Hand-over after the visit to a cell-culture laboratory group

They grow suspension cultures in swirling flasks and adherent cultures that must stand still, and have room for one machine. They want a CO2 incubator with a built-in orbital shaker: one heated, humid chamber of at least 150 L. We expect to sell 600 a year. It is a premium instrument: reliability and cleanliness come before price.

**Cultures**
- Shaken: five 500 mL and six 250 mL conical flasks to ISO 1773 (105 mm across and 175 high; 85 across and lower), 12 kg with whatever holds them. Their protocols fix a 25 mm orbit, within 1 mm, at 30 to 350 rpm.
- Still: 4 kg of dishes and flat flasks in the same air, on a surface that stays flat within 2 mm.
- 37 °C normally, 45 °C at most; 5% CO2 normally, 15% at most.

**Use**
- Staff look at the flasks many times a day and must not lose the atmosphere each time. When the chamber is opened, shaking and gas must stop.
- Everything inside gets wet and is wiped with 70% ethanol. Their validated disinfection is 120 °C dry heat for 4 hours. Outside metal must then stay below 60 °C.
- They feed in their own probes, with plugs up to 20 mm across.

**Site**
- It goes in a bay under a bench: 950 mm wide, 850 deep and 950 high, with everything shut.
- At most 170 kg. It must not creep over the floor at any load or speed.
- 230 V through a standard 10 A appliance lead (IEC 60320 C13), at most 1,500 W. Safety to IEC 61010-1.
- CO2 arrives at 0.5 bar in 6.5 x 10 mm hose.

The designer's answer:

**A platform that circles under a shelf that doesn't**

I start with the shaking force, because it sizes the drive. I allow some margin over the brief: 400 rpm and 15 kg of ware and clamps. On a 12.7 mm throw, 400 rpm gives 41.9² x 0.0127 = 22.3 m/s², so each moving kilogram pulls 22 N. Platform, uprights with their bellows caps, and moving plate come to about 12.5 kg. Fully loaded, 27.5 kg pulls 613 N, and its direction turns with the crank.

Shaking the whole chamber would avoid any moving seal. But the chamber's sheet alone weighs 14 kg, which adds 310 N, and the still cultures would shake too. A drive inside the chamber would put bearings and motor in wet air and then at 120 °C. So the drive goes below the floor, and only four plain uprights pass through it.

The platform must circle without spinning. Two equal cranks would guide it, but each time they line up with the line between them, the idler may turn back. A third crank off that line removes the dead point. I use three eccentric shafts with 12.7 mm throw, the first one driven. Each stands in one double-row angular contact bearing, 20 x 47 x 20.6, because the load sits 76 mm above the seat. A third of 613 N at 76 mm is 15.5 N·m, or 20 MPa in the 20 mm journal. The platform's tipping comes on top and is still to be worked out.

The uprights stand 126 by 168 mm apart. A single column would need one seal instead of four, but one joint would then take all the tipping; four turn it into push and pull. Each is 20 mm stainless bar in a 56 mm hole, so 5.3 mm remains all round at full throw. Since they don't rotate, rubber bellows can close the holes by swaying, with no rubbing seal.

A 24 V brushless motor of 70 W drives through a V-belt with 50 and 200 mm pulleys. Its 2,000 rpm would give 500 at the crank, and its 0.33 N·m becomes 1.3. The belt opens at any link, so it can be changed through the back panel's window without dismantling the cranks.

Two steel half-discs on the driven pulley balance 20 kg, the table with half its rated load. Any fixed weight is wrong at the ends: 7.5 kg x 22.3 = 167 N remains, empty or full. I prefer that to asking users to set a weight, but whether the machine stays put with it is open.

**Room for two kinds of culture**

The chamber is 693 wide, 444 deep and 556 high, about 170 L. The 612 x 356 mm platform is 7.94 mm aluminium with 91 tapped holes at 42 mm pitch, so clamps can be rearranged. It swings past the rack posts with 18 mm to spare. Sprung stainless clamps let a flask be pulled out by hand.

The shelf sits on a rod rack that stands on the chamber floor and touches nothing that moves. Its ribs hang 64 mm above the plugs of the tall flasks, so a flask lifts out with the shelf in place. The shelf is 1.21 mm perforated stainless; two channels underneath stiffen it. Two trays below the platform hold 250 mL of water each.

**120 °C inside, a cool skin outside**

A water jacket would hold 37 °C steadily, but open water boils before 120 °C, and 25 mm of it round 1.5 m² adds 37 kg, which breaks the mass limit. I bond foil heaters to the walls and wrap them in 25 mm of foam. At 120 °C the walls lose about 1.5 x 0.04/0.025 x 95 = 230 W, so 900 W leaves plenty for heating up.

If the chamber were welded to the cabinet front, the metal round its mouth would approach 120 °C. Instead there is a 3 mm gap, bridged only by the gasket and six screws in PEEK spacers. Two stays hold the rear.

The chamber is 304 sheet with R50 corners and a drawn back with a 15 mm cove, butt welded and polished, so a cloth reaches into the corners.

**Looking in without letting the air out**

One glass door would show the flasks, but during disinfection its outside, with the metal hinges on it, would sit midway between chamber and room, near 70 °C. I use two doors. The inner one is 5 mm toughened glass on a silicone lip, held by a quarter-turn latch. The outer one is insulated and held by a magnet; its own 120 W heater keeps the glass clear. A magnet on the glass works a reed switch, at whose signal the control board has to stop motor and gas.

CO2 passes a filter and a valve with a 0.8 mm orifice, at about 4.5 L/min. Reaching 5% takes 8.5 L, or two minutes. A filtered vent keeps the pressure level and rises outward, so condensate drains inward. A 25 mm port takes the users' probes.

The mains inlet, power supply and relays sit in a box on the back, away from heat and water. A hand-reset cut-out at 140 °C and a safety relay back up the heater relay. Panels round live parts have earth studs.

**Making 600 a year**

At this volume, laser-cut and bent sheet suits the cabinet, box and brackets: no press tools, but holes must keep clear of bends. The chamber back and the trays are drawn, for their corners. Drive base and moving plate are sand-cast iron, with draft and machining stock, and their three bearing seats are bored together. Shafts, pulleys and uprights are turned. The wide ABS covers are thermoformed over cheap tools; the small handle, knob and magnet holder are injection moulded with even walls. Motor, bearings, belt, heaters, glass, gas valve, sensors and power supply are bought.

Assembly starts with feet, drive, motor and belt on the 6.35 mm base pan. The chamber, heated and lagged on the bench, slides into the case from behind, and the cabinet is lowered over the drive. Wiring, back panel and gas train follow, then bellows, rack, trays, platform and shelf through the front. The doors are hung, the top is closed, and the wired control box goes on and is plugged in.

**Against the brief**

- Volume: met, about 170 L for 150.
- Flasks: met; all eleven fit. Load: the platform is rated at 15 kg, to be tested at full speed.
- Orbit: met, 25.4 mm for 25 ± 1.
- Speed: the gearing allows up to 500 rpm; steady running at 30 rpm and torque under full load are to be tested.
- Still shelf: to be tested. I estimate 1.2 mm of sag under 5 kg.
- Temperature, humidity and CO2 control: to be tested; the CO2 sensor reads to 20%.
- Looking in: met by the glass door. Stop on opening: the switch is wired, but the board's program isn't in the model yet; to be tested, also with the switch stuck.
- Wet air and ethanol: stainless, glass, rubber and aluminium face them, the platform and the bellows caps anodised, since bare aluminium would corrode against the stainless uprights; to be tested over time.
- Disinfection: to be tested.
- Outside metal: panels estimated at 44 °C. The port's steel tube is welded to the chamber; led out through the back, it could burn someone during disinfection. So it ends 52 mm inside the back panel, and a bonded silicone sleeve carries the port out. The 44 °C leaves out the outer door's rim: the liner, heated to 125 °C, is screwed straight to the painted frame and conducts 2.76 x 0.00091 x 15/0.036 = 1 W/K. Work out the rim, and insulate the joint if it passes 60 °C. Panels, rim and sleeve are to be tested.
- Probe plugs: met, 25 mm bore for 20. Solid plugs couldn't close round a cable, so the port's own two, of silicone, are slit from rim to middle.
- Bay: met; 844 wide over handle and hinge, 740 deep, 854 high over the hinge screws, in 950 x 850 x 950.
- Mass: met, 152 kg of 170.
- Mains: met; C14 inlet, 900 + 200/0.87 = 1,130 W of 1,500.
- Gas hose: met, with a matching barb.
- IEC 61010-1: to be tested.
- Creeping: to be tested. 167 N stands against 0.3 x 152 x 9.81 = 447 N of grip, but the weights lie far below the platform and on one crank, so rocking and twisting couples remain. Those need a sum before release; if the feet slip, the weights must be shared among the cranks against the twisting, and the base made heavier against the rocking. What reaches the shelf must be tested too.
- Reliability: not shown. A year at 350 rpm is 184 million turns; the life of bearings, belt and bellows must be calculated and proved by running.
- Price: not costed.

One more trade-off: nothing returns the platform to a home position, so it stops wherever the crank does.

design.py (build123d, millimetres) builds the pieces and their assembly, and ends with product, the parts list, where each made piece names the folder of its shop programs. Its other words: bodies: what moves as one, the first standing still; joins: how the copies of a body hold; joints: a tree, each at 0 in the pose drawn; after: joints that move first; holds_by: the pair that keeps a setting, or hand, or load; loose: taken away before the rest moves; stops: copies that meet at the end of a range; loops: pins that close a linkage; couples: gears, screws, belts and cables; followers: pushed along until they touch; springs: their two ends; order: each copy with the way it comes from, and how far; show: about six seconds of the product at work; along: threaded on before the wire is fixed; slings: cloth or cord fast to two bodies; bends: pressed aside as the other moves; in_place: wound, tied or threaded where it sits; carries: the load of its use; yearly: how many are made in a year; spec: the ratings, loads, sizes and flows of such a product; turn: leaves its place by turning; harnesses: wires and cables with their ends, holds and runs, cut to length; fills: oil, gas, sand, potting or vacuum in a vessel, not drawn. Part 1 of 4:

FILE: design.py
"""CO2 incubator shaker, 170 L. The cabinet's front is y = 0; door pieces are built shut and swung open in the assembly."""
from math import asin, cos, degrees, hypot, radians, sin, tan

from build123d import *


# Sheet gauges
T26, T22, T20, T18, T16, T14, T11, T10 = 0.46, 0.76, 0.91, 1.21, 1.52, 1.9, 3.04, 3.42
PLATE, THICK_PLATE = 4.76, 6.35
EDGE_BREAK = 0.3  # blanks too large to tumble have all cut edges rounded by a rotary brush, which is not drawn
PILOT, CLEAR = 2.8, 4  # holes for the 3.5 mm sheet screws
TAP_DRILL = {3: 2.5, 4: 3.3, 5: 4.2, 6: 5, 8: 6.8, 10: 8.5}

# Cabinet
WIDTH, DEPTH, BOTTOM, TOP = 800, 550, 72, 845
HALF = WIDTH / 2
TOP_FLANGE, REAR_FLANGE, COVER_INSET = 30, 22, 8
PAN_TOP, PAN_RIM, PAN_R, PAN_PLAY = BOTTOM + THICK_PLATE, 122, 9, 1
BACK = DEPTH + T16
FEET, FOOT_H = [(x, y) for x in (-355, 355) for y in (42, 508)], 31
SIDE_SHIELD_Z = 19
SHIELD_LOW, SHIELD_TOP, SHIELD_DEPTH, SHIELD_R, SHIELD_GAP = 13, 125, 80, 48, 0.5
ARCH_Z, ARCH_HALF, ARCH_FOOT = 42, 242, 278
FORMED_WALL, FORMED_DRAFT = 2, 3
HINGE_NOTCH = (63, 10, 12)  # wide, high, deep
BALL_STUDS = [(-315, 102), (315, 102)]  # x, z
BALL_STUD = [(3, -10), (4.3, -6), (4.3, -4.6), (4, -3.6), (4, 2), (8, 2), (8, SHIELD_GAP + SHIELD_DEPTH - FORMED_WALL)]
SWITCH_Y, SWITCH_Z = 73, 820
CABLE_X, CABLE_Z = 356, 168

# Chamber
ROOM_W, ROOM_D, ROOM_H, ROOM_R, FLOOR = 693, 444, 556, 50, 245
CEILING, ROOM_Y, ROOM_Z = FLOOR + ROOM_H, ROOM_D / 2, FLOOR + ROOM_H / 2
RIM = 3  # the chamber stands out of the front for the gasket to grip
REAR_WALL, COVE, SKIRT = ROOM_D + T18, 15, 19  # the drawn back is butt welded to the shell
MOUTH_GAP, BREAK_D, BREAK_L = 3, 10, 4  # only six spacers and the gasket lie between chamber and case
TAB_Y = T16 + BREAK_L + T10 / 2
HINGE_TAB, KEEPER_TAB = (52, 52, 341, 267), (36, 96, -358, 8)  # wide, high, and where about the chamber's middle
FOIL, FOIL_Y, LAGGING, LAGGING_Y = 1, 2.5, 25, 11
PORT, PROBE, SENSOR = (243, 541), (189, 541), (165, 330)
PORT_D, PORT_BORE, PORT_L = 28, 25, 120
PORT_STEEL, PORT_END_D, PORT_LAP = 60, 34, 20  # the steel tube ends inside the cabinet, and a silicone sleeve carries the port out
PORT_ROSE = [(PORT_D / 2 + 0.05, 0), (28, 0), (28, 2), (20, 6), (PORT_D / 2 + 0.05, 6)]
GAS, VENT, CUT_OUT, CHAMBER_EARTH, HEATER_LEAD, REED = (300, 740), (0, 740), (-205, 660), (-280, 660), (-130, 660), (-355, 809)  # x, z
GAS_TUBE_L, VENT_RISE, ORIFICE = 122, 3, 0.8  # the vent drains back into the chamber; the orifice passes 4.5 L/min at 0.5 bar
BUTTON_H, RESET_D, RESET_TIP, RESET_BORE, RESET_SEAT, RESET_L, RESET_OUT = 17, 10, 7.5, 3.9, 4, 88, 14
STAY_X, STAY_Z, STAY_W, STAY_H = 315, 480, 20, 80  # two stays hang the chamber's rear on the back panel

# Drive
THROW = 12.7  # half the 25.4 mm orbit
CRANKS = [(0, 80), (-100, -60), (100, -60)]  # about the chamber's middle; the first is driven
LUGS = [(-165, -70), (165, -70), (135, 110), (-135, 110)]
BASE_OUTLINE = [(-190, -105), (190, -105), (145, 130), (-145, 130)]
TABLE_OUTLINE = [(-155, -108), (155, -108), (85, 122), (-85, 122)]
WEB, BASE_H, TABLE_H, SPOT_D, SPOT_DEPTH, LUG_HOLE, BOLT_HOLE = 12, 35, 22, 19.05, 2, 6.6, 9
LOWER_BEARING, UPPER_BEARING = (20, 47, 20.6), (17, 40, 12)  # 3204 and 6203: bore, outside, width
SEAT_FIT, BEARING_SUNK = 0.012, 5.7  # the seats are bored to an M7 fit
CLIP_T, CLIP_SLOT, CLIP_GROOVE = 1.75, 1.85, 2.5  # DIN 472; the groove is so much wider than the seat
SHAFT_D, SHAFT_L, CHEEK_D, CHEEK_H, PIN_SHOULDER = 25, 52, 50, 10, 8
SEAT_L, SEAT_LEAD, SHOULDER_D = 26, (0.4, 1.5), 30  # the pulley lies between this shoulder and the bearing
JOURNAL_D, JOURNAL_L, PIN_D, PIN_L, PIN_COLLAR = 20.01, 20, 17.01, 11.5, 22  # k5 seats
SHAFT_THREAD, UPRIGHT_THREAD = (13, 17), (17, 21)  # tapped and drilled depth
SHAFT_Z = PAN_TOP + BASE_H - BEARING_SUNK
PIN_Z = SHAFT_Z + SHAFT_L + CHEEK_H + PIN_SHOULDER
TABLE_TOP = PIN_Z - BEARING_SUNK + TABLE_H
KEY_W, KEY_H, KEY_L, KEY_SEAT, KEY_UP = 8, 7, 20, 4, 14  # DIN 6885
BIG_PITCH, SMALL_PITCH, PULLEY_W, CENTRES = 200, 50, 18, 305.4  # Z-section belt, 1000 long
GROOVE_ANGLE, BELT_Z = {BIG_PITCH: 38, SMALL_PITCH: 34}, SHAFT_Z + SEAT_L - PULLEY_W / 2  # ISO 4183
BOSS_D, BOSS_L, NOSE_D, NOSE_L = 36, 5, 29, 2.9  # under the drive pulley; the nose faces the inner ring only
GROOVE, PULLEY_BORE, KEYWAY, HUB_D, HUB_TOP, SET_SCREW_UP = 9, 24.95, 15.8, 28, 20, 14.5
WEIGHT_R, WEIGHT_BORE, WEIGHT_T, WEIGHT_BOLTS = 125, 30, 12.7, [(-50, -50), (-50, 50)]
MOTOR_X, MOTOR_Y, MOTOR_Z, MOTOR_SHAFT = CENTRES, ROOM_Y + CRANKS[0][1], 152, 10

# Platform, bellows and clamps
PLATFORM_W, PLATFORM_D, PLATFORM_T, PLATFORM_Z = 612, 356, 7.94, 390
GRID, GRID_COUNT = 42, (13, 7)  # tapped holes for the clamps
UNC10, UNC10_PITCH = 4.83, 1.058  # 10-24 UNC
PLATFORM_SINK, CLAMP_SINK, CLAMP_HOLE = 13.44, 9.8, 5.1
UPRIGHTS = [(x, y) for x in (-63, 63) for y in (-84, 84)]
UPRIGHT_D, SPIGOT_D, CAP_BORE, UPRIGHT_L = 20, 15.93, 16, PLATFORM_Z - PLATFORM_T - TABLE_TOP
SPIGOT_TOP, CAP_LEAD = UPRIGHT_L - 0.3, (0.6, 1.5)  # the platform clamps the cap on the upright's shoulder
RING_ROOT, RING_GROOVE, RING_Z = 13.6, 2, UPRIGHT_L - 10  # squeezes an O-ring 13 x 1.5 by a fifth
CUFF_D, CUFF_H, SEAT_H, COLLAR_D, COLLAR_H, COLLAR_R, FLOOR_HOLE = 76, 12, 22, 112, 27, 2.5, 56
BELLOWS_D, BELLOWS_WALL, FOLDS, BAND_W = 110, 2, 8, 9
CUFF_Z = FLOOR + 14
CUFF_RISE = PLATFORM_Z - PLATFORM_T - SEAT_H / 2 - CUFF_Z
BELLOWS_L = hypot(CUFF_RISE, THROW)
BELLOWS_INSIDE = [(BELLOWS_D / 2 - 3.5 if k % 2 else CUFF_D / 2, CUFF_H / 2 + k * (BELLOWS_L - CUFF_H) / (2 * FOLDS)) for k in range(2 * FOLDS + 1)]
FLASK_TAPER, FINGERS, FINGER_GRIP, HEEL_ROOM, FINGER_FLARE, FLARE_L = 16, (0, 120, 240), 0.3, 3, 30, 14
EYE_D, EYE_UP, EYE_IN, GIRDLE_D, GIRDLE_WIRE, GIRDLE_HOOK = 2.5, 6, 3, 6, 0.7, 4.3
LARGE = dict(r=52.5, heel=14, neck=17, h=175, finger=41, wide=26)  # 500 mL conical flask, ISO 1773
SMALL = dict(r=42.5, heel=12, neck=15, h=132, finger=34, wide=21)  # 250 mL conical flask, ISO 1773
LARGE_HOLES = [(-5, -3), (-2, -3), (-5, 1), (-2, 0), (-1, 3)]
SMALL_HOLES = [(3, -3), (5, -2), (3, 0), (6, 0), (3, 3), (6, 3)]
FLASK_UP, FLASK_WALL, CLAMP_BASE_D = T26 + T10, 1.8, 60

# Rack, shelf and trays
ROD, TIE_ROD, ROD_BEND = 6, 5, 15
CROSSING = ROD - 0.04  # resistance welds sink the rods together
POST_X, FOOT_X, STUB_X, POST_YS = 340, 285, 142, (25, 420)
POST_LOW, POST_KNEE, POST_LEAN, POST_TOP, STUB_TOP = FLOOR + 2, 309, 60, 718, 308
RAIL_L, RAIL_Z, STOP_L, TIE_DROP, HOOK_R, HOOK_TIP = 411, 286, 155, 16, 5.5, 10
RACK_Y, TRAY_X = sum(POST_YS) / 2, (FOOT_X + STUB_X) / 2
SHELF_W, SHELF_D, SHELF_Z, SHELF_EDGE = 672, 426, 661, 10
SHELF_NOTCH = 18  # the rear edge passes between the rungs, so the shelf slides out
SHELF_PITCH = 34
RIB_W, RIB_H, RIB_Y = 22, 11, 2 * SHELF_PITCH  # two channels between the rows of holes keep the loaded shelf flat
RUNG_ZS, SPACER_ZS = (579, SHELF_Z - T18 - ROD / 2), (353, 540)
RUNG_END, RUNG_IN, RUNG_LEAN = 28, 10, 30  # between the posts the rungs step in under the shelf
TRAY_W, TRAY_L, TRAY_H, TRAY_RIM, TRAY_Y = 150, 240, 32, 18, 165

# Glass door
GLASS_W, GLASS_H, GLASS_T, GLASS_R, GLASS_BACK = 720, 584, 5, 10, -7
GLASS_FRONT = GLASS_BACK - GLASS_T
GASKET_W, GASKET_H, SEALING_WASHER = 17, 8.8, 2.5
LEAF, LEAF_T, LEAF_X, LEAF_UP, PAD = 76, 9.53, 363, 294, 1  # hinge plate; its square corner
LEAF_HOLES = [(-55, -36), (-30, -62)]
GLASS_PIVOT = (356, GLASS_FRONT - PAD - LEAF_T / 2)
GLASS_OPEN, PIVOT_THREAD, PIVOT_L, PIVOT_OUT, PIVOT_BORE = 101.3, (10, 13), 12, 4.5, 5.2
LATCH_X, LATCH_Z, KNOB_D, KNOB_H, ROSE_D, ROSE_T, TONGUE_L, TONGUE_UP = -322, 517, 58, 21.9, 58, 1.5, 52, 6
KEEPER_X, KEEPER_Z, KEEPER_W, KEEPER_L, KEEPER_GAP = -369.5, 531, 11, 92, 56
GLASS_MAGNET = (-346, 800)
MOULDED_WALL, INSIDE_R, BOSS_ROOT_R = 2.5, 1.25, 0.8  # of latch knob and magnet holder

# Outer door
OPEN, MOST_OPEN = 99, 105
PIVOT, STOP_R, STOP_ANGLE = (388, -19), 26, 185  # the stop pin runs in a slot of the lower hinge
DOOR_PIN_D, DOOR_PIN_L, DOOR_PIN_OUT, BUSH_D = 10, 15, 7, 12
HINGE_LEG = (340, 396, 87)  # left, right, low
DOOR_LOW, DOOR_TOP, DOOR_BACK, DOOR_FRONT, DOOR_R = 134, 843.2, -9, -76, 45
LINER_W, LINER_H, LINER_Z, LINER_FLOOR, LINER_LIP = 756, 622, 513, -45, 18
SEAL_W, SEAL_H, SEAL_OUT, LINER_SCREW_OUT = 15, 10, 9.5, 12.5
FASCIA_TOP, FASCIA_HALF, FASCIA_CORNER, FASCIA_LOW = 850, 340, (258, 662), 638
FASCIA_BACK, FASCIA_FRONT, TAPE = -32, -90, 0.1
SCREEN_W, SCREEN_H, SCREEN_Z, SCREEN_RIM = 110, 72, 740, 7
DISPLAY_W, DISPLAY_H, DISPLAY_D = SCREEN_W + 2 * SCREEN_RIM, SCREEN_H + 2 * SCREEN_RIM, DOOR_FRONT + T16 + TAPE - FASCIA_FRONT
FASCIA_WINDOW = (DISPLAY_W + 8, DISPLAY_H + 8, 10)
HANDLE_LEFT, HANDLE_RIGHT, HANDLE_BACK, HANDLE_FRONT, HANDLE_H, HANDLE_Z, HANDLE_WALL = -434, -316, -30, -90, 152, 482, 3
CATCH_X, MAGNET_H, STRIKE, STRIKE_THREAD = -415, 5, (25, 16, 22), (8, 11)
DOOR_HEATER, DOOR_SOCKET = (720, 590), (210, -302)

# Control box and rear guard
BOX_W, BOX_H, BOX_D, BOX_Z, BOX_LIP = 640, 300, 88, 250, 18
GUARD_HALF, GUARD_TOP, GUARD_LOW, GUARD_D = 358, 830, 75, 98
BOARD_W, BOARD_H, BOARD_T, STANDOFF = 160, 100, 1.6, 10
BOARD_HOLES = [(x, y) for x in (-75, 0, 75) for y in (-45, 45)]
BOARD_SOCKETS = {ref: nets.split() for ref, nets in {
    "J1": "+24V GND", "J2": "+5V SSR +24V_AUX SAFE", "J3": "+24V_MOTOR GND PWM TACH", "J4": "+24V_DOOR WARM PT_DOOR SENSE", "J5": "+24V_AUX VALVE +24V_AUX PUMP",
    "J6": "PT SENSE PT_LIMIT SENSE", "J7": "+5V GND NET_TX NET_RX", "J8": "NO COM NC", "J9": "+24V_AUX GND TX RX", "J10": "+5V GND SCL SDA", "J11": "DOOR GND"}.items()}
SUPPLY_L, SUPPLY_W, SUPPLY_HOLES = 215, 115, [(x, y) for x in (-75, 75) for y in (-25, 25)]
PLUG_HOLE, EAVES = 30, 5  # the plugs pass the box's grommets; its top sheds water beyond its sides
BOX_FLOOR = BACK + T16
GAS_OUT = 32  # the gas train's axis, off the back panel

# Inside the mains switch: in each pole a sprung plunger slides over the fulcrum of a contact blade
POLES, POLE_W, TAB_W, TAB_T, SWITCH_WELL = (-5.5, 5.5), 6.5, 6.3, 0.8, (26.2, 20.3)
ROCKER_Z, ROCKER_TILT, ROCKER_HALF, ROCKER_UNDER = 1.1, 8, 12.7, 2
FULCRUM_Z, BLADE_TILT, BLADE_L, FORK_W, FORK_H = -12.5, 10, 11.5, 6.6, 7
CONTACT_X, CONTACT_D, CONTACT_TOP = 10, 2.5, 1.3
STEM_W, STEM_L, PLUNGER_D, SWITCH_SPRING_L, SWITCH_SPRING_WIRE, SWITCH_PLAY = 4, 11, 2.4, 5, 0.35, 0.1
ROCKER_STOP = ROCKER_Z - ROCKER_UNDER * cos(radians(ROCKER_TILT)) - ROCKER_HALF * sin(radians(ROCKER_TILT))
BLADE_REST = FULCRUM_Z - BLADE_L * sin(radians(BLADE_TILT))
KNUCKLE_DOWN = (ROCKER_Z - FULCRUM_Z) * sin(radians(BLADE_TILT)) / sin(radians(ROCKER_TILT + BLADE_TILT))
PLUNGER_DOWN = ((ROCKER_Z - FULCRUM_Z) * cos(radians(BLADE_TILT)) - TAB_T - PLUNGER_D / 2) / cos(radians(ROCKER_TILT + BLADE_TILT))

UP, DOWN, FORE, AFT, LEFT, RIGHT = (0, 0, 1), (0, 0, -1), (0, -1, 0), (0, 1, 0), (-1, 0, 0), (1, 0, 0)
ABOVE, BELOW = (Align.CENTER, Align.CENTER, Align.MIN), (Align.CENTER, Align.CENTER, Align.MAX)
CUT = Mode.SUBTRACT
SIDES = (-1, 1)


def at(x, y, z, out=UP):
    """A place whose own z points along out; on an upright face its own y points up."""
    return Location(Plane((x, y, z), x_dir=RIGHT if out[2] else (-out[1], out[0], 0), z_dir=out))


def front(y):
    return Plane.XZ.offset(-y)


def polar(r, angle, about=(0, 0)):
    return about[0] + r * cos(radians(angle)), about[1] + r * sin(radians(angle))


# Places of sub-assemblies and units
DOOR = Pos(*PIVOT) * Rot(Z=OPEN) * Pos(-PIVOT[0], -PIVOT[1])
DRIVE, TABLE = Pos(0, ROOM_Y), Pos(THROW, ROOM_Y)
SHAFTS = [DRIVE * Pos(x, y, SHAFT_Z) for x, y in CRANKS]
PINS = [TABLE * Pos(x, y, PIN_Z) for x, y in CRANKS]
PULLEY, MOTOR = DRIVE * Pos(*CRANKS[0], BELT_Z), Pos(MOTOR_X, MOTOR_Y, MOTOR_Z)
BELLOWS = [DRIVE * Pos(x, y, CUFF_Z) * Rot(Y=degrees(asin(THROW / BELLOWS_L))) for x, y in UPRIGHTS]  # tilted whole, though the cuffs stay level
LARGE_PLACES, SMALL_PLACES = ([TABLE * Pos(i * GRID, j * GRID, PLATFORM_Z) * Rot(Z=-90) for i, j in holes] for holes in (LARGE_HOLES, SMALL_HOLES))
RACKS = [Pos(0, RACK_Y) * Rot(Z=turn) * Pos(0, -RACK_Y) for turn in (0, 180)]
TABS = [at(0, TAB_Y, ROOM_Z, FORE) * Rot(X=90 - 90 * s) for s in SIDES]
LEAVES = [at(LEAF_X, GLASS_PIVOT[1], ROOM_Z + s * LEAF_UP, FORE) * Rot(X=90 - 90 * s) for s in SIDES]
PIVOT_HOLES = {s: at(*GLASS_PIVOT, ROOM_Z + s * (LEAF_UP + 1 + T11) + 0.3 * (s > 0), (0, 0, s)) for s in SIDES}  # with end play above the upper washer
LATCH = at(LATCH_X, GLASS_FRONT, LATCH_Z, FORE) * Rot(Z=180)
HANDLE, DISPLAY = at(0, HANDLE_BACK, HANDLE_Z, FORE), at(0, FASCIA_FRONT - TAPE, SCREEN_Z, FORE)
CATCH = HANDLE * at(CATCH_X, 0, -T11, DOWN)
HOLDER_H = -HANDLE_BACK - T11 - MAGNET_H
STRIKE_PLACE = at(-HALF, STRIKE[0] / 2, HANDLE_Z, LEFT)
SWITCH = at(-HALF, SWITCH_Y, SWITCH_Z, LEFT)
ROCKER = SWITCH * Pos(Z=ROCKER_Z) * Rot(Y=-ROCKER_TILT)
PLUNGERS = [ROCKER * Pos(0, y, -SWITCH_SPRING_L) for y in POLES]
BLADES = [SWITCH * Pos(0, y, FULCRUM_Z) * Rot(Y=BLADE_TILT) for y in POLES]
INLET, NETWORK, GLAND = (at(-BOX_W / 2, BACK + y, z, LEFT) for y, z in ((50, 165), (24, 340), (58, 340)))
SUPPLY, RELAY, SAFETY_RELAY = (at(x, BOX_FLOOR, z, AFT) for x, z in ((-62, 180), (-130, 287), (-130, 335)))
BOARD = at(170, BACK + STANDOFF, 262, AFT)
EARTHS = [at(x, BOX_FLOOR, z, AFT) for x, z in ((-250, 135), (-215, 315), (-215, 120), (70, 135))]
DOOR_PINS = [PIVOT, polar(STOP_R, STOP_ANGLE, PIVOT)]
STAYS = [Pos(s * STAY_X, 0, STAY_Z) * Rot(Y=90 - 90 * s) for s in SIDES]
PORT_PLACE = at(PORT[0], ROOM_D - 6, PORT[1], AFT)
BACK_WALL = at(0, ROOM_D, 0, FORE)
GAS_TUBES = [at(x, ROOM_D + T18 / 2, z, AFT) * Rot(X=-rise) * Pos(Z=-2.5) for (x, z), rise in ((GAS, 0), (VENT, VENT_RISE))]
SENSOR_PLACE, REED_PLACE = at(*SENSOR, CEILING), at(REED[0], 0, REED[1], AFT)
VALVE, PUMP = at(GAS[0], BACK, GAS[1], AFT), at(130, BACK, 780, AFT)
GAS_TRAIN = Pos(GAS[0], BACK + GAS_OUT, GAS[1] - 15)
CUT_OUT_PLACE, CUT_OUT_EARS = at(CUT_OUT[0], REAR_WALL, CUT_OUT[1], AFT), 20
BACK_GROMMETS = [at(x, BACK, z, AFT) for x, z in (CUT_OUT, (215, 790))]  # for the reset rod and the air hose
WELD_STUDS = [*[CUT_OUT_PLACE * Pos(s * CUT_OUT_EARS) for s in SIDES], at(CHAMBER_EARTH[0], REAR_WALL, CHAMBER_EARTH[1], AFT)]
PANEL_STUDS = {  # each panel round live parts has an earth stud, masked from the powder
    "Back panel": at(-290, DEPTH, 780, FORE), "Case": at(T16 - HALF, 480, 735, RIGHT), "Top cover": at(-290, 495, TOP, DOWN), "Base pan": at(-230, 480, PAN_TOP),
    "Control lid": at(-200, BACK + BOX_D, 250, FORE), "Door skin": DOOR * at(160, DOOR_FRONT + T16, 195, AFT)}
BOX_GROMMETS = [*[at(x, BOX_FLOOR, z, AFT) for x, z in ((-272, 280), (170, 352), (225, 165), (165, 165))], at(BOX_W / 2, BACK + 45, 300, RIGHT)]
CASE_GROMMET, DOOR_GROMMET = at(CABLE_X, 0, CABLE_Z, FORE), at(CABLE_X, DOOR_BACK, CABLE_Z, AFT)
TIES = [  # cable tie mounts: the piece under each, its place and the way of its wires
    *[("Control box", at(x, BOX_FLOOR, z, AFT), along) for x, z, along in
      ((-235, 205, UP), (-235, 235, UP), (-130, 250, RIGHT), (20, 250, RIGHT), (-170, 372, RIGHT), (30, 372, RIGHT))],
    *[("Case", at(s * (HALF - T16), 505, z, (-s, 0, 0)), UP) for s, z in ((-1, 400), (-1, 600), (1, 420), (1, 740))],
    *[("Back panel", at(340, BACK, z, AFT), UP) for z in (420, 680)],
    *[("Case", at(s * (HALF - T16), y, z, (-s, 0, 0)), FORE) for s, y, z in ((-1, 450, 815), (-1, 170, 815), (1, 480, CABLE_Z), (1, 420, CABLE_Z))],
    ("Base pan", at(250, 450, PAN_TOP), AFT),
    *[("Door skin", DOOR * at(x, DOOR_FRONT + T16, z, AFT), along) for x, z, along in ((295, CABLE_Z, (*polar(1, OPEN), 0)), (0, 270, UP), (0, 630, UP))]]

# Ware on the shelf: width, length, height and neck of the culture flasks
T175, T75, T25 = (112, 195, 42, 26), (82, 125, 40, 26), (50, 75, 32, 20)
T175_PLACES = [Pos(-280, 235, SHELF_Z) * Rot(Z=-90), Pos(-165, 235, SHELF_Z) * Rot(Z=-90), Pos(-38, 230, SHELF_Z),
               Pos(-38, 230, SHELF_Z + T175[2]), Pos(-320, 175, SHELF_Z + T175[2])]
T75_PLACE, T25_PLACE = Pos(-60, 165, SHELF_Z) * Rot(Z=-90), Pos(32, 125, SHELF_Z) * Rot(Z=-90)
DISHES = [Pos(x, y, SHELF_Z) for x, y in ((160, 80), (272, 80), (240, 178))]
DISH_D, DISH_H = 88, 18  # 90 mm Petri dish

# Screws: where each head bears
CASE_SCREWS = [at(s * x, y, 103, out) for x, y, out in ((280, 0, FORE), (338, BACK, AFT)) for s in SIDES]
LIFTING_EYES = [at(s * HALF, y, 103, (s, 0, 0)) for s in SIDES for y in (55, DEPTH - 55)]  # threads for M10 eye bolts
TOP_SCREWS = [at(x, y, TOP + T16) for x, y in [*[(s * 384, y) for s in SIDES for y in (110, 310, 510)], *[(x, y) for x in (-300, 0, 300) for y in (18, DEPTH - 16)]]]
BACK_SCREWS = [at(s * 388, BACK, z, AFT) for s in SIDES for z in (150, 470, 790)]
BOX_SCREWS = [at(s * 305, BOX_FLOOR, BOX_Z + t * 118, AFT) for s in SIDES for t in SIDES]
LID_SCREWS = [at(x, BACK + BOX_D + T16, BOX_Z + s * (BOX_H / 2 + 10), AFT) for s in SIDES for x in (-280, 0, 280)]
GUARD_SCREWS = [at(s * (GUARD_HALF + 11), BOX_FLOOR, z, AFT) for s in SIDES for z in (135, 450, 770)]
RELAY_EARS, VALVE_EARS = 23.8, 22
RELAY_SCREWS = [relay * Pos(s * RELAY_EARS, 0, 3) for relay in (RELAY, SAFETY_RELAY) for s in SIDES]
VALVE_SCREWS = [foot * Pos(s * VALVE_EARS, 0, 3) for foot in (VALVE, PUMP * Rot(Z=90)) for s in SIDES]
INLET_HOLES, INLET_SINK = [Pos(s * 20, 0, 3) for s in SIDES], 6.72
STAY_SCREWS = [at(s * (STAY_X - 1), BACK, STAY_Z + t * 25, AFT) for s in SIDES for t in SIDES]
SUPPLY_SCREWS = [SUPPLY * at(x, y, -T16, DOWN) for x, y in SUPPLY_HOLES]
SHIELD_SCREWS = [at(s * (HALF - 23), y, BOTTOM - T16, DOWN) for s in (1, -1) for y in (130, DEPTH - 130)]
STRIKE_HOLES = [at(x, 0, 0, DOWN) for x in (-7.5, 3.5)]
STRIKE_SCREWS = [STRIKE_PLACE * hole * Pos(Z=T16) for hole in STRIKE_HOLES]
DRIVE_BOLTS = [DRIVE * Pos(x, y, PAN_TOP + WEB - SPOT_DEPTH) for x, y in LUGS]
BRACKET_BOLTS = [Pos(MOTOR_X + s * 30, MOTOR_Y + t * 78, PAN_TOP + T11) for s in SIDES for t in SIDES]
MOTOR_HOLES = [polar(32, a) for a in range(45, 360, 90)]
UPPER_HINGE_SCREWS = [at(384, y, TOP + THICK_PLATE) for y in (30, 55)]
LOWER_HINGE_SCREWS = [at(x, -THICK_PLATE, 108, FORE) for x in (350, 374)]
PIVOT_SCREWS = [at(x, -T11, ROOM_Z + s * (LEAF_UP - 9), FORE) for s in SIDES for x in (347, 359)]
KEEPER_SCREWS = [at(KEEPER_X, -T14, KEEPER_Z + s * 39, FORE) for s in SIDES]
BREAKS = [at(p.position.X, T16 + BREAK_L, p.position.Z, FORE) for p in PIVOT_SCREWS + KEEPER_SCREWS]
TAB_HOLES = [TABS[1].inverse() * p for p in BREAKS]
LEAF_BOLTS = [(LEAF_X + x, ROOM_Z + s * (LEAF_UP + z)) for s in SIDES for x, z in LEAF_HOLES]
LINER_SCREWS = [at(s * x, DOOR_BACK + T20, LINER_Z + t * z, AFT) for s in SIDES for t in SIDES
                for x, z in ((LINER_W / 2 + LINER_SCREW_OUT, 180), (220, LINER_H / 2 + LINER_SCREW_OUT))]
DISPLAY_HOLES = [at(s * (DISPLAY_W / 2 + 8), t * 32, -DISPLAY_D - T16, DOWN) for s in SIDES for t in SIDES]
HANDLE_BOSSES, COVER_BOSSES = [(-345, -58), (-345, 58)], [(-416, -58), (-416, 58)]
HANDLE_SCREWS = [at(x, DOOR_FRONT + T16, HANDLE_Z + z, AFT) for x, z in HANDLE_BOSSES]


# ---- Features that many pieces share

def drill(d, places, depth=15):
    with Locations(*places):
        Cylinder(d / 2, depth, align=BELOW, mode=CUT)


def blind_thread(m, place, tapped, drilled):
    drill(m, [place], tapped)
    drill(TAP_DRILL[m], [place], drilled)


def outline(*corners):
    """A polygon; a corner's third number rounds it."""
    with BuildSketch() as shape:
        with BuildLine():
            Polyline([c[:2] for c in corners], close=True)
        make_face()
        for x, y, r in (c for c in corners if len(c) == 3):
            fillet(shape.vertices().sort_by_distance((x, y, 0))[0], r)
    return shape.sketch


def bent(t, *corners):
    """The section of a bent sheet that lies left of a line of corners; a third number is an inside radius other than t."""
    points = [Vector(c[:2]) for c in corners]
    normals = [Vector(UP).cross(b - a).normalized() for a, b in zip(points, points[1:])]
    near, far = [], []
    for corner, p, a, b in zip(corners, points, normals[:1] + normals, normals + normals[-1:]):
        q, turn, r = p + (a + b) * t / (1 + a.dot(b)), a.cross(b).Z, (*corner, t)[2]
        size = 3 if abs(turn) > 1e-6 else 2
        near.append((p.X, p.Y, r + t * (turn > 0))[:size])
        far.append((q.X, q.Y, r + t * (turn < 0))[:size])
    return outline(*near, *reversed(far))


def prism(plane, shape, start, end, mode=Mode.ADD, taper=0):
    """Extrudes a shape between two heights over a plane."""
    with BuildSketch(plane.offset(start)) as sketch:
        add(shape)
    extrude(sketch.sketch, end - start, dir=plane.z_dir, mode=mode, taper=taper)


def window(w, h, x=0, y=0, r=0):
    return outline(*[(x + s * w / 2, y + t * h / 2, r)[:3 if r else 2] for s, t in ((-1, -1), (1, -1), (1, 1), (-1, 1))])


def mirrored(*half):
    """A line of corners from left to right, from its right half."""
    return [(-x, *rest) for x, *rest in reversed(half)] + list(half)


def spin(shape, mode=Mode.ADD):
    with BuildSketch(Plane.XZ) as sketch:
        add(shape)
    revolve(sketch.sketch.faces(), Axis.Z, mode=mode)


def turned(*profile):
    with BuildPart() as piece:
        spin(outline(*profile))
    return piece.part


def tube(d, bore, length):
    return turned((bore / 2, 0), (d / 2, 0), (d / 2, length), (bore / 2, length))


def room(grow):
    """The chamber's section, grown all round."""
    return window(ROOM_W + 2 * grow, ROOM_H + 2 * grow, 0, ROOM_Z, ROOM_R + grow)


def wrap(grow, t, start, end):
    """A sheet round the chamber, with its seam in the middle of the top."""
    x, low, high, r = ROOM_W / 2 + grow + t, FLOOR - grow - t, CEILING + grow + t, ROOM_R + grow
    prism(Plane.XZ, bent(t, *mirrored((x, low, r), (x, high, r), (0.05, high))), -end, -start)
    drill(FLOOR_HOLE, [DRIVE * Pos(x, y, FLOOR) for x, y in UPRIGHTS], 40)
    drill(40 if grow else 20.4, [at(*SENSOR, CEILING, DOWN)], 40)


def tub(grow, high=SKIRT):
    """The chamber's coved rear end, grown all round; it opens toward +z."""
    with BuildPart() as form:
        prism(Plane.XY, room(grow), -grow, high)
        fillet(form.edges().group_by(Axis.Z)[0], COVE + grow)
    return form.part


def rear_holes(*holes):
    for (x, z), d in holes:
        drill(d, [at(x, ROOM_D, z, FORE)], 120)


def creases(part):
    """The edges above z = 0 at which two faces meet at an angle."""
    def sharp(edge):
        normals = [f.normal_at(edge @ 0.5) for f in part.faces() if edge in f.edges()]
        return len(normals) == 2 and normals[0].dot(normals[1]) < 0.95
    return [e for e in part.edges() if (e @ 0.5).Z > 0.1 and sharp(e)]


def level(piece, z):
    """The flat face of a piece at a height."""
    return piece.faces().filter_by(Plane.XY).filter_by_position(Axis.Z, z - 0.1, z + 0.1)[0]


# ---- Cabinet

def make_base_pan():  # the case is drawn against its front rim and has play elsewhere
    x, edge = HALF - T16 - PAN_PLAY, THICK_PLATE + PAN_R
    with BuildPart() as pan:
        prism(Plane.XZ, bent(THICK_PLATE, *mirrored((x, BOTTOM, PAN_R), (x, PAN_RIM))), edge - DEPTH, -T16 - edge)
        prism(Plane.YZ, bent(THICK_PLATE, (T16, PAN_RIM), (T16, BOTTOM, PAN_R), (DEPTH, BOTTOM, PAN_R), (DEPTH, PAN_RIM)), edge - x, x - edge)
        for s in SIDES:
            prism(front(DEPTH), window(2 * REAR_FLANGE + 4, 2 * PAN_RIM, s * HALF, BOTTOM), 0, edge, CUT)
        drill(13, [Pos(x, y, PAN_TOP) for x, y in FEET])
        drill(6, DRIVE_BOLTS + CASE_SCREWS + LOWER_HINGE_SCREWS + BRACKET_BOLTS, 20)
        drill(10, LIFTING_EYES)
        drill(4, SHIELD_SCREWS)
        drill(16, [at(x, 0, z, FORE) for x, z in BALL_STUDS], 8)
    return pan.part


def make_case():
    edge = 2 * T16
    with BuildPart() as case:
        prism(Plane.XY, bent(T16, *mirrored((HALF, 0), (HALF, DEPTH), (HALF - REAR_FLANGE, DEPTH))), BOTTOM, TOP - edge)
        prism(Plane.YZ, bent(T16, (TOP_FLANGE, TOP), (0, TOP), (0, TOP - 10)), edge + 0.5 - HALF, HALF - edge - 0.5)
        for s in SIDES:
            flange = [(s * HALF, TOP - 10), (s * HALF, TOP), (s * (HALF - TOP_FLANGE), TOP)][::s]
            prism(Plane.XZ, bent(T16, *flange), edge + 0.5 - DEPTH, -edge - 0.5)
            with Locations(Pos(s * HALF, 0, TOP) * Rot(Z=-45 * s)):
                Box(100, 0.5, 2 * T16, mode=CUT)  # mitre
        drill(PILOT, TOP_SCREWS + BACK_SCREWS)
        drill(6.6, CASE_SCREWS + LOWER_HINGE_SCREWS)
        drill(6.4, UPPER_HINGE_SCREWS)
        drill(4.5, PIVOT_SCREWS + KEEPER_SCREWS + STRIKE_SCREWS)
        drill(8.4, [REED_PLACE * Pos(Z=T16)])
        drill(12, [at(x, 0, z, FORE) for x, z in BALL_STUDS] + LIFTING_EYES)
        drill(20, [CASE_GROMMET])
        prism(Plane.XZ, room(T18 + MOUTH_GAP), -T16, 0, CUT)
        prism(Plane(SWITCH), window(28.5, 22), -T16, 0, CUT)
    return case.part


def make_top_cover():
    with BuildPart() as cover:
        prism(Plane.XY, window(WIDTH - 2 * COVER_INSET, DEPTH - COVER_INSET, 0, (DEPTH + COVER_INSET) / 2, 2), TOP, TOP + T16)
        prism(Plane.XY, outline((362, 0), (HALF, 0), (HALF, 67), (368, 67, 4)), TOP, TOP + T16, CUT)  # it comes off with the door hung
        drill(CLEAR, TOP_SCREWS)
    return cover.part


def make_back_panel():
    high, x = TOP - 2 * T16, HALF - TOP_FLANGE - 1
    with BuildPart() as panel:
        prism(front(BACK), window(WIDTH - 6, high - BOTTOM, 0, (high + BOTTOM) / 2, 2), 0, T16)
        prism(Plane.YZ, bent(T16, (BACK, TOP - 10), (BACK, TOP), (BACK - TOP_FLANGE, TOP)), -x, x)
        prism(front(BACK), window(BOX_W - 50, BOX_H - 50, 0, BOX_Z, 5), 0, T16, CUT)
        drill(CLEAR, BACK_SCREWS + STAY_SCREWS)
        drill(PILOT, TOP_SCREWS + BOX_SCREWS + GUARD_SCREWS + VALVE_SCREWS)
        drill(6.6, CASE_SCREWS)
        drill(12, [*BACK_GROMMETS, at(VENT[0], BACK, VENT[1] + (BACK - ROOM_D) * tan(radians(VENT_RISE)), AFT)])
        rear_holes((PORT, PORT_END_D + 2), (GAS, 20))  # a finger reaches the valve's release collar from the open top
    return panel.part


def make_side_shield():
    with BuildPart() as shield:
        prism(Plane.XZ, bent(T16, (HALF - 10, SIDE_SHIELD_Z), (HALF, SIDE_SHIELD_Z), (HALF, BOTTOM), (HALF - 30, BOTTOM)), 1 - DEPTH, -1)
        drill(4.5, SHIELD_SCREWS)
    return shield.part


def shield_form():
    with BuildPart() as form:
        face = outline(*mirrored((ARCH_HALF, ARCH_Z, 20), (ARCH_FOOT, SHIELD_LOW, 16), (HALF, SHIELD_LOW), (HALF, SHIELD_TOP)))
        prism(Plane.XY, face, 0, SHIELD_DEPTH, taper=FORMED_DRAFT)
        ends = form.faces().sort_by(Axis.Z)[-1].edges().sort_by(Axis.X)
        fillet([ends[0], ends[-1]], SHIELD_R)
        fillet(creases(form.part), 7)
    return form.part


def make_front_shield():
    with BuildPart() as shield:
        add(shield_form())
        offset(amount=-FORMED_WALL, openings=shield.faces().sort_by(Axis.Z)[0])
        prism(Plane.XY, window(2 * HINGE_NOTCH[0], 2 * HINGE_NOTCH[1], HALF, SHIELD_TOP), 0, HINGE_NOTCH[2], CUT)
    return shield.part


def make_ball_stud():  # snaps into a rubber socket in the cabinet's front
    return turned((0, BALL_STUD[0][1]), *BALL_STUD, (0, BALL_STUD[-1][1]))


# ---- Chamber

def make_chamber_shell():
    with BuildPart() as shell:
        wrap(0, T18, -RIM, ROOM_D - SKIRT)
    return shell.part


BACK_HOLES = [(PORT, PORT_D + 0.1), (GAS, 8.1), (VENT, 8.1), (PROBE, 8.4)]


def make_chamber_back():
    with BuildPart() as back:
        add(tub(T18))
        add(tub(0), mode=CUT)
        for place, d in BACK_HOLES:
            drill(d, [place])
    return back.part


def chamber_tab(size):
    with BuildPart() as tab:
        prism(Plane.XY, window(*size, 4), -T10 / 2, T10 / 2)
        prism(Plane((0, -ROOM_Z, 0)), room(T18), -T10, T10, CUT)
        drill(4, TAB_HOLES)
    return tab.part


def make_hinge_tab():
    return chamber_tab(HINGE_TAB)


def make_keeper_tab():
    return chamber_tab(KEEPER_TAB)


def make_chamber_stay():
    x = STAY_W / 2
    with BuildPart() as stay:
        prism(Plane.XY, bent(T16, (-x, REAR_WALL), (x, REAR_WALL), (x, DEPTH), (-x, DEPTH)), -STAY_H / 2, STAY_H / 2)
        drill(PILOT, [STAYS[1].inverse() * p for p in STAY_SCREWS])
    return stay.part


def lagging_holes(*more):
    rear_holes((PORT, 30), (GAS, 26), (VENT, 26), (PROBE, 26), (CHAMBER_EARTH, 60), *more)
    for s in SIDES:
        prism(front(DEPTH), window(STAY_W + 6, STAY_H + 6, s * STAY_X, STAY_Z), 0, DEPTH - REAR_WALL, CUT)


def make_heater_jacket():  # five foil mats wired as one; a denser band of 180 W makes up the mouth's loss
    with BuildPart() as jacket:
        add(BACK_WALL * tub(T18 + FOIL))
        add(BACK_WALL * tub(T18), mode=CUT)
        wrap(T18, FOIL, FOIL_Y, ROOM_D - SKIRT)
        for place, (w, h, x, y) in zip([*TABS, TABS[1]], (HINGE_TAB, HINGE_TAB, KEEPER_TAB)):
            prism(Plane(place), window(w + 4, h + 4, x, y), -5, 5, CUT)
        lagging_holes((CUT_OUT, 27))
        prism(Plane(CUT_OUT_PLACE), window(52, 14), 0, FOIL, CUT)
        with Locations(at(HEATER_LEAD[0], REAR_WALL + FOIL, HEATER_LEAD[1], AFT)):
            Box(16, 10, 5, align=ABOVE)
    return jacket.part


def make_blanket():  # melamine foam
    with BuildPart() as blanket:
        wrap(T18 + FOIL, LAGGING, LAGGING_Y, REAR_WALL + FOIL)
    return blanket.part


def make_rear_lagging():  # melamine foam
    with BuildPart() as slab:
        prism(front(REAR_WALL + FOIL), room(T18 + FOIL + LAGGING), -LAGGING, 0)
        lagging_holes((CUT_OUT, 56), (HEATER_LEAD, 30))
    return slab.part


def make_inner_gasket():  # a barbed channel grips the chamber's rim; the glass folds its lip down by 1.8 with 16 N in all
    section = outline((-2, -2), (0, -2), (0, RIM), (T18 - 0.1, RIM), (T18 - 0.5, 1), (T18 - 0.1, 0), (GASKET_W, 0), (GASKET_W, 2.5, 1.2), (3.6, 2.5, 0.6),
                      (3.6, 4, 0.6), (10.4, GASKET_H - 0.7), (10, GASKET_H), (2.5, 5, 2), (-2, 5, 1.5))
    with BuildPart() as gasket:
        with BuildSketch(Plane.XZ):
            with Locations((ROOM_W / 2, 0)):
                add(section)
        sweep(path=window(ROOM_W, ROOM_H, r=ROOM_R).wire())
    return gasket.part


def make_port_tube():  # 25 mm access port
    return tube(PORT_D, PORT_BORE, PORT_STEEL)


def make_port_end():  # bonded over the steel tube's end, it keeps hot metal off the cabinet's back
    r, bore, out = PORT_END_D / 2, PORT_BORE / 2, PORT_L - PORT_STEEL
    return turned((PORT_D / 2, -PORT_LAP), (r, -PORT_LAP), (r, out), (bore, out), (bore, 0), (PORT_D / 2, 0))


def make_port_rose():
    return turned(*PORT_ROSE)


def make_gas_tube():  # one feeds CO2, the other is the vent
    return tube(8, 6, GAS_TUBE_L)


def make_reset_rod():  # pressed on the cut-out's button, it stands out of the back panel and keeps hand and tool from the tabs
    r, tip, bore = RESET_D / 2, RESET_TIP / 2, RESET_BORE / 2
    return turned((0, RESET_SEAT + 0.6 * bore), (bore, RESET_SEAT), (bore, 0), (r, 0), (r, RESET_L), (tip, RESET_L), (tip, RESET_L + RESET_OUT), (0, RESET_L + RESET_OUT))


# ---- Drive

def casting(corners, height, bearing, bolts=(), bolt_hole=0):
    """A web with a machined underside, three bearing bosses and a feed pad."""
    _, seat, width = bearing
    with BuildPart() as piece:
        prism(Plane.XY, outline(*[(x, y, 25) for x, y in corners]), 0, WEB, taper=2)
        with BuildSketch(Plane.XY.offset(WEB)):
            with Locations(*CRANKS):
                Circle(seat / 2 + 11)
            Circle(20)
        extrude(amount=height - WEB, taper=2)
        fillet(piece.edges().filter_by_position(Axis.Z, WEB - 0.1, WEB + 0.1), 3)
        with Locations(*CRANKS):
            Cone(seat / 2 - 4, seat / 2 - 2.8, height, align=ABOVE, mode=CUT)
        if bolts:
            drill(seat - SEAT_FIT, [Pos(x, y, height) for x, y in CRANKS], BEARING_SUNK + width)
            drill(seat + CLIP_GROOVE, [Pos(x, y, height - BEARING_SUNK + CLIP_SLOT) for x, y in CRANKS], CLIP_SLOT)
            drill(SPOT_D, [Pos(x, y, WEB) for x, y in bolts], SPOT_DEPTH)
            drill(bolt_hole, [Pos(x, y, WEB) for x, y in bolts])
    return piece.part


def make_drive_base():
    return casting(BASE_OUTLINE, BASE_H, LOWER_BEARING, LUGS, LUG_HOLE)


def make_moving_plate():  # built upside down
    return casting(TABLE_OUTLINE, TABLE_H, UPPER_BEARING, UPRIGHTS, BOLT_HOLE)


def make_eccentric_shaft():
    a, b, cheek, top = JOURNAL_D / 2, PIN_D / 2, SHAFT_L + CHEEK_H, PIN_SHOULDER + PIN_L
    with BuildPart() as shaft:
        spin(outline((0, -JOURNAL_L), (a - 0.5, -JOURNAL_L), (a, 0.5 - JOURNAL_L), (a, 0), (SHAFT_D / 2 - SEAT_LEAD[0], 0), (SHAFT_D / 2, SEAT_LEAD[1]),
                     (SHAFT_D / 2, SEAT_L), (SHOULDER_D / 2, SEAT_L), (SHOULDER_D / 2, SHAFT_L, 2), (CHEEK_D / 2, SHAFT_L), (CHEEK_D / 2, cheek), (0, cheek)))
        with Locations((THROW, 0, cheek)):
            add(turned((0, 0), (PIN_COLLAR / 2, 0), (PIN_COLLAR / 2, PIN_SHOULDER), (b, PIN_SHOULDER), (b, top - 0.5), (b - 0.5, top), (0, top)))
        for place in (at(0, 0, -JOURNAL_L, DOWN), Pos(THROW, 0, cheek + top)):
            blind_thread(8, place, *SHAFT_THREAD)
        with BuildSketch(Plane.YZ.offset(SHAFT_D / 2 - KEY_SEAT)):
            with Locations((0, KEY_UP)):
                SlotOverall(KEY_L, KEY_W, rotation=90)
        extrude(amount=KEY_SEAT, mode=CUT)
    return shaft.part


def pulley_rim(pitch):
    """The rim with its groove for a Z-section belt, from below."""
    r, floor = pitch / 2 + 2.5, 5 - GROOVE * tan(radians(GROOVE_ANGLE[pitch] / 2))
    return (r, -PULLEY_W / 2), (r, -5), (r - GROOVE, -floor), (r - GROOVE, floor), (r, 5), (r, PULLEY_W / 2)


def make_drive_pulley():
    boss, nose = -PULLEY_W / 2 - BOSS_L, -PULLEY_W / 2 - BOSS_L - NOSE_L
    with BuildPart() as pulley:
        spin(outline((PULLEY_BORE / 2, nose), (NOSE_D / 2, nose), (NOSE_D / 2, boss), (BOSS_D / 2, boss), (BOSS_D / 2, -PULLEY_W / 2),
                     *pulley_rim(BIG_PITCH), (PULLEY_BORE / 2, PULLEY_W / 2)))
        Box(KEYWAY, KEY_W, 2 * SEAT_L, align=(Align.MIN, Align.CENTER, Align.CENTER), mode=CUT)
        drill(8, [Pos(x, y, PULLEY_W / 2) for x, y in WEIGHT_BOLTS], PULLEY_W)
    return pulley.part


def make_motor_pulley():
    with BuildPart() as pulley:
        spin(outline((MOTOR_SHAFT / 2, -PULLEY_W / 2), *pulley_rim(SMALL_PITCH), (HUB_D / 2, PULLEY_W / 2), (HUB_D / 2, HUB_TOP), (MOTOR_SHAFT / 2, HUB_TOP)))
        drill(5, [at(HUB_D / 2, 0, SET_SCREW_UP, RIGHT)], HUB_D / 2)
    return pulley.part


def make_counterweight():  # two plates balance 20 kg on the throw: the table with half its rated load
    with BuildPart() as weight:
        with BuildSketch() as half:
            Circle(WEIGHT_R)
            Circle(WEIGHT_BORE, mode=CUT)
            split(bisect_by=Plane.YZ, keep=Keep.BOTTOM)
            fillet(half.vertices().group_by(Axis.X)[-1], 5)
            with Locations(*WEIGHT_BOLTS):
                Circle(BOLT_HOLE / 2, mode=CUT)
        extrude(amount=WEIGHT_T)
    return weight.part


def make_motor_bracket():
    low = PAN_TOP - MOTOR_Z
    with BuildPart() as bracket:
        prism(Plane.YZ, bent(T11, *mirrored((55, -T11), (55, low), (92, low))), -50, 50)
        drill(26, [Pos()])
        drill(5.5, MOTOR_HOLES)
        with BuildSketch(Plane.XY.offset(low)):
            with Locations(*[(p.position.X - MOTOR_X, p.position.Y - MOTOR_Y) for p in BRACKET_BOLTS]):
                SlotOverall(26, 6.6)  # belt tension
        extrude(amount=T11, mode=CUT)
    return bracket.part

def make_upright():
    r, spigot, seat = UPRIGHT_D / 2, SPIGOT_D / 2, UPRIGHT_L - SEAT_H
    with BuildPart() as upright:
        spin(outline((0, 0), (r, 0), (r, seat), (spigot, seat), (spigot, SPIGOT_TOP - 0.5), (spigot - 0.5, SPIGOT_TOP), (0, SPIGOT_TOP)))
        spin(window(4, RING_GROOVE, RING_ROOT / 2 + 2, RING_Z), CUT)
        blind_thread(8, at(0, 0, 0, DOWN), *UPRIGHT_THREAD)
        blind_thread(6, Pos(Z=SPIGOT_TOP), *UPRIGHT_THREAD)
    return upright.part


def make_bellows_cap():  # built upside down; a chamfer leads it over the O-ring
    r, (wide, deep) = CAP_BORE / 2, CAP_LEAD
    return turned((r, 0), (CUFF_D / 2, 0), (CUFF_D / 2, SEAT_H), (r + wide, SEAT_H), (r, SEAT_H - deep))


# ---- Platform

def make_bellows_collar():
    r = CUFF_D / 2 - T18
    with BuildPart() as collar:
        spin(bent(T18, (FLOOR_HOLE / 2, COLLAR_H), (r, COLLAR_H, COLLAR_R), (r, 0, COLLAR_R), (COLLAR_D / 2, 0)))
    return collar.part


def make_bellows():
    r, seat, end = CUFF_D / 2, CUFF_D / 2 + BELLOWS_WALL, CUFF_H / 2
    cuff = [(r, -end), (seat + 1.5, -end), (seat + 1.5, -BAND_W / 2), (seat, -BAND_W / 2), (seat, end - 0.8)]  # a bead keeps the band on
    folds = [(x + 4.5, z, 0.6) if x > r else (x + 4, z) for x, z in BELLOWS_INSIDE[1:-1]]
    return turned(*cuff, *folds, *[(x, BELLOWS_L - z) for x, z in reversed(cuff)], *reversed(BELLOWS_INSIDE))


def make_platform():
    with BuildPart() as platform:
        with BuildSketch():
            RectangleRounded(PLATFORM_W, PLATFORM_D, 6)
            with GridLocations(GRID, GRID, *GRID_COUNT):
                Circle(UNC10 / 2, mode=CUT)
        extrude(amount=-PLATFORM_T)
        with Locations(*UPRIGHTS):
            CounterSinkHole(3.3, PLATFORM_SINK / 2, counter_sink_angle=90)
    return platform.part


def flask_radius(size, z):
    """The radius of a flask's cone, z above its bottom."""
    return size["r"] + size["heel"] * (tan(radians(45 + FLASK_TAPER / 2)) - 1) - z * tan(radians(FLASK_TAPER))


def flask_profiles(size):
    """The outside with its beaded rim, and the inside, from the bottom up."""
    foot, neck, h, lean = flask_radius(size, 0), size["neck"], size["h"], radians(FLASK_TAPER)
    shoulder, inner_foot = (foot - neck) / tan(lean), flask_radius(size, FLASK_WALL) - FLASK_WALL / cos(lean)
    return ([(0, 0), (foot, 0, size["heel"]), (neck, shoulder, 20), (neck, h - 5, 2), (neck + 1.5, h - 3, 1), (neck + 1.5, h, 1), (0, h)],
            [(0, FLASK_WALL), (inner_foot, FLASK_WALL, size["heel"] - FLASK_WALL), (neck - FLASK_WALL, shoulder, 20), (neck - FLASK_WALL, h + 1), (0, h + 1)])


def flask(size):
    outer, inner = flask_profiles(size)
    with BuildPart() as glass:
        spin(outline(*outer))
        spin(outline(*inner), CUT)
    return glass.part


def make_large_flask():
    return flask(LARGE)


def make_small_flask():
    return flask(SMALL)


def finger_radius(size, z):
    return flask_radius(size, z - FLASK_UP) + T26 - FINGER_GRIP


def finger_eye(size, side):
    """Where a spring hooks into a finger's flared tip."""
    return Pos(finger_radius(size, size["finger"]), 0, size["finger"]) * Rot(Y=FINGER_FLARE) * at(0, side * (size["wide"] / 2 - EYE_IN), EYE_UP, RIGHT)


def clamp(size):
    waist = (finger_radius(size, size["finger"]), size["finger"])
    finger = bent(T26, (0, 0), (finger_radius(size, 0) + HEEL_ROOM, 0, size["heel"]), (*waist, 3), polar(FLARE_L, 90 - FINGER_FLARE, waist))
    with BuildPart() as spring:
        Cylinder(20, T26, align=ABOVE)
        for angle in FINGERS:
            prism(Plane.XZ.rotated((0, 0, angle)), finger, -size["wide"] / 2, size["wide"] / 2)
        tips = spring.edges().filter_by(lambda e: abs(e.length - T26) < 0.01 and e.center().Z > size["finger"] + 5)
        fillet(tips, 4)
        drill(EYE_D, [Rot(Z=angle) * finger_eye(size, s) for angle in FINGERS for s in SIDES], 1)
        drill(CLAMP_HOLE, [Pos(Z=T26)])
    return spring.part


def make_large_clamp():
    return clamp(LARGE)


def make_small_clamp():
    return clamp(SMALL)


def make_clamp_base():
    with BuildPart() as base:
        Cylinder(CLAMP_BASE_D / 2, T10, align=BELOW)
        CounterSinkHole(CLAMP_HOLE / 2, CLAMP_SINK / 2, counter_sink_angle=90)
    return base.part


# ---- Rack, shelf and trays

def bent_rod(d, path):
    with BuildPart() as rod:
        with BuildSketch(Plane(path @ 0, z_dir=path % 0)):
            Circle(d / 2)
        sweep(path=path)
    return rod.part


POST_PATH = [(FOOT_X, POST_LOW), (FOOT_X, POST_KNEE), (POST_X, POST_KNEE + (POST_X - FOOT_X) / tan(radians(POST_LEAN))), (POST_X, POST_TOP)]


def make_rack_post():
    with BuildLine(Plane.XZ) as path:
        FilletPolyline(POST_PATH, radius=ROD_BEND)
    return bent_rod(ROD, path.wire())


RUNG_PATH = mirrored((RAIL_L / 2 - RUNG_END - RUNG_IN / tan(radians(RUNG_LEAN)), RUNG_IN), (RAIL_L / 2 - RUNG_END, 0), (RAIL_L / 2, 0))


def make_shelf_rung():
    with BuildLine() as path:
        FilletPolyline(RUNG_PATH, radius=ROD_BEND)
    return bent_rod(ROD, path.wire())


def make_tie_rod():  # hooks over the inner rails
    rail = STUB_X + CROSSING
    with BuildLine(Plane.XZ) as path:
        FilletPolyline(mirrored((rail - HOOK_R, -TIE_DROP), (rail - HOOK_R, 0)), radius=HOOK_R)
        for s in SIDES:
            CenterArc((s * rail, 0), HOOK_R, 0, 180)
            Line((s * (rail + HOOK_R), 0), (s * (rail + HOOK_R), -HOOK_TIP))
    return bent_rod(TIE_ROD, path.wire())


def make_rack_rail():
    return tube(ROD, 0, RAIL_L)


def make_rack_stub():
    return tube(ROD, 0, STUB_TOP - POST_LOW)


def make_tray_stop():
    return tube(ROD, 0, STOP_L)


def make_rack_spacer():  # stretched onto the post before the rungs; their resistance welds warm it by 15 C only
    return tube(12, ROD - 1, 14)


def make_shelf():
    with BuildPart() as shelf:
        prism(Plane.YZ, bent(T18, *mirrored((SHELF_D / 2, 0), (SHELF_D / 2, -SHELF_EDGE))[::-1]), -SHELF_W / 2, SHELF_W / 2)
        for s in SIDES:
            prism(Plane.XY, window(2 * SHELF_NOTCH, 6 * T18, s * SHELF_W / 2, SHELF_D / 2), -SHELF_EDGE, 0, CUT)
        with GridLocations(SHELF_PITCH, SHELF_PITCH, 19, 12):
            Cylinder(5, T18, align=BELOW, mode=CUT)
    return shelf.part


def make_shelf_rib():  # spot welded under the shelf at the pitch of its holes; it passes between the rungs
    half = SHELF_W / 2 - SHELF_NOTCH
    with BuildPart() as rib:
        prism(Plane.YZ, bent(T18, *mirrored((RIB_W / 2, 0), (RIB_W / 2, -RIB_H))[::-1]), -half, half)
    return rib.part


def tray_form(skin):
    """A slab with the bowl under it: the tray's upper face, or its lower one if skin is its thickness."""
    with BuildPart() as form:
        with BuildSketch(Plane.XY.offset(T22 - skin)) as mouth:
            RectangleRounded(TRAY_W - 2 * TRAY_RIM + 2 * skin, TRAY_L - 2 * TRAY_RIM + 2 * skin, 28 + skin)
        extrude(mouth.sketch, TRAY_H, dir=DOWN, taper=6)
        fillet(form.edges().group_by(Axis.Z)[0], 10 + skin)
        prism(Plane.XY, window(TRAY_W + 100, TRAY_L + 100), T22 - skin, 20)
        fillet(form.faces().filter_by(Plane.XY).sort_by(Axis.Z)[1].inner_wires()[0].edges(), 4.5 - skin)
    return form.part


def make_water_tray():
    with BuildPart() as tray:
        add(tray_form(T22))
        add(tray_form(0), mode=CUT)
        prism(Plane.XY, window(TRAY_W, TRAY_L, r=16), -TRAY_H - 1, 2, Mode.INTERSECT)
    return tray.part


# ---- Glass door

GLASS_HOLES = [(LATCH_X, LATCH_Z - ROOM_Z, 12), *[(x, z - ROOM_Z, 8.5) for x, z in LEAF_BOLTS]]


def make_glass():
    with BuildPart() as glass:
        prism(Plane.XY, window(GLASS_W, GLASS_H, r=GLASS_R), 0, GLASS_T)
        for x, y, d in GLASS_HOLES:
            drill(d, [Pos(x, y, GLASS_T)])
    return glass.part
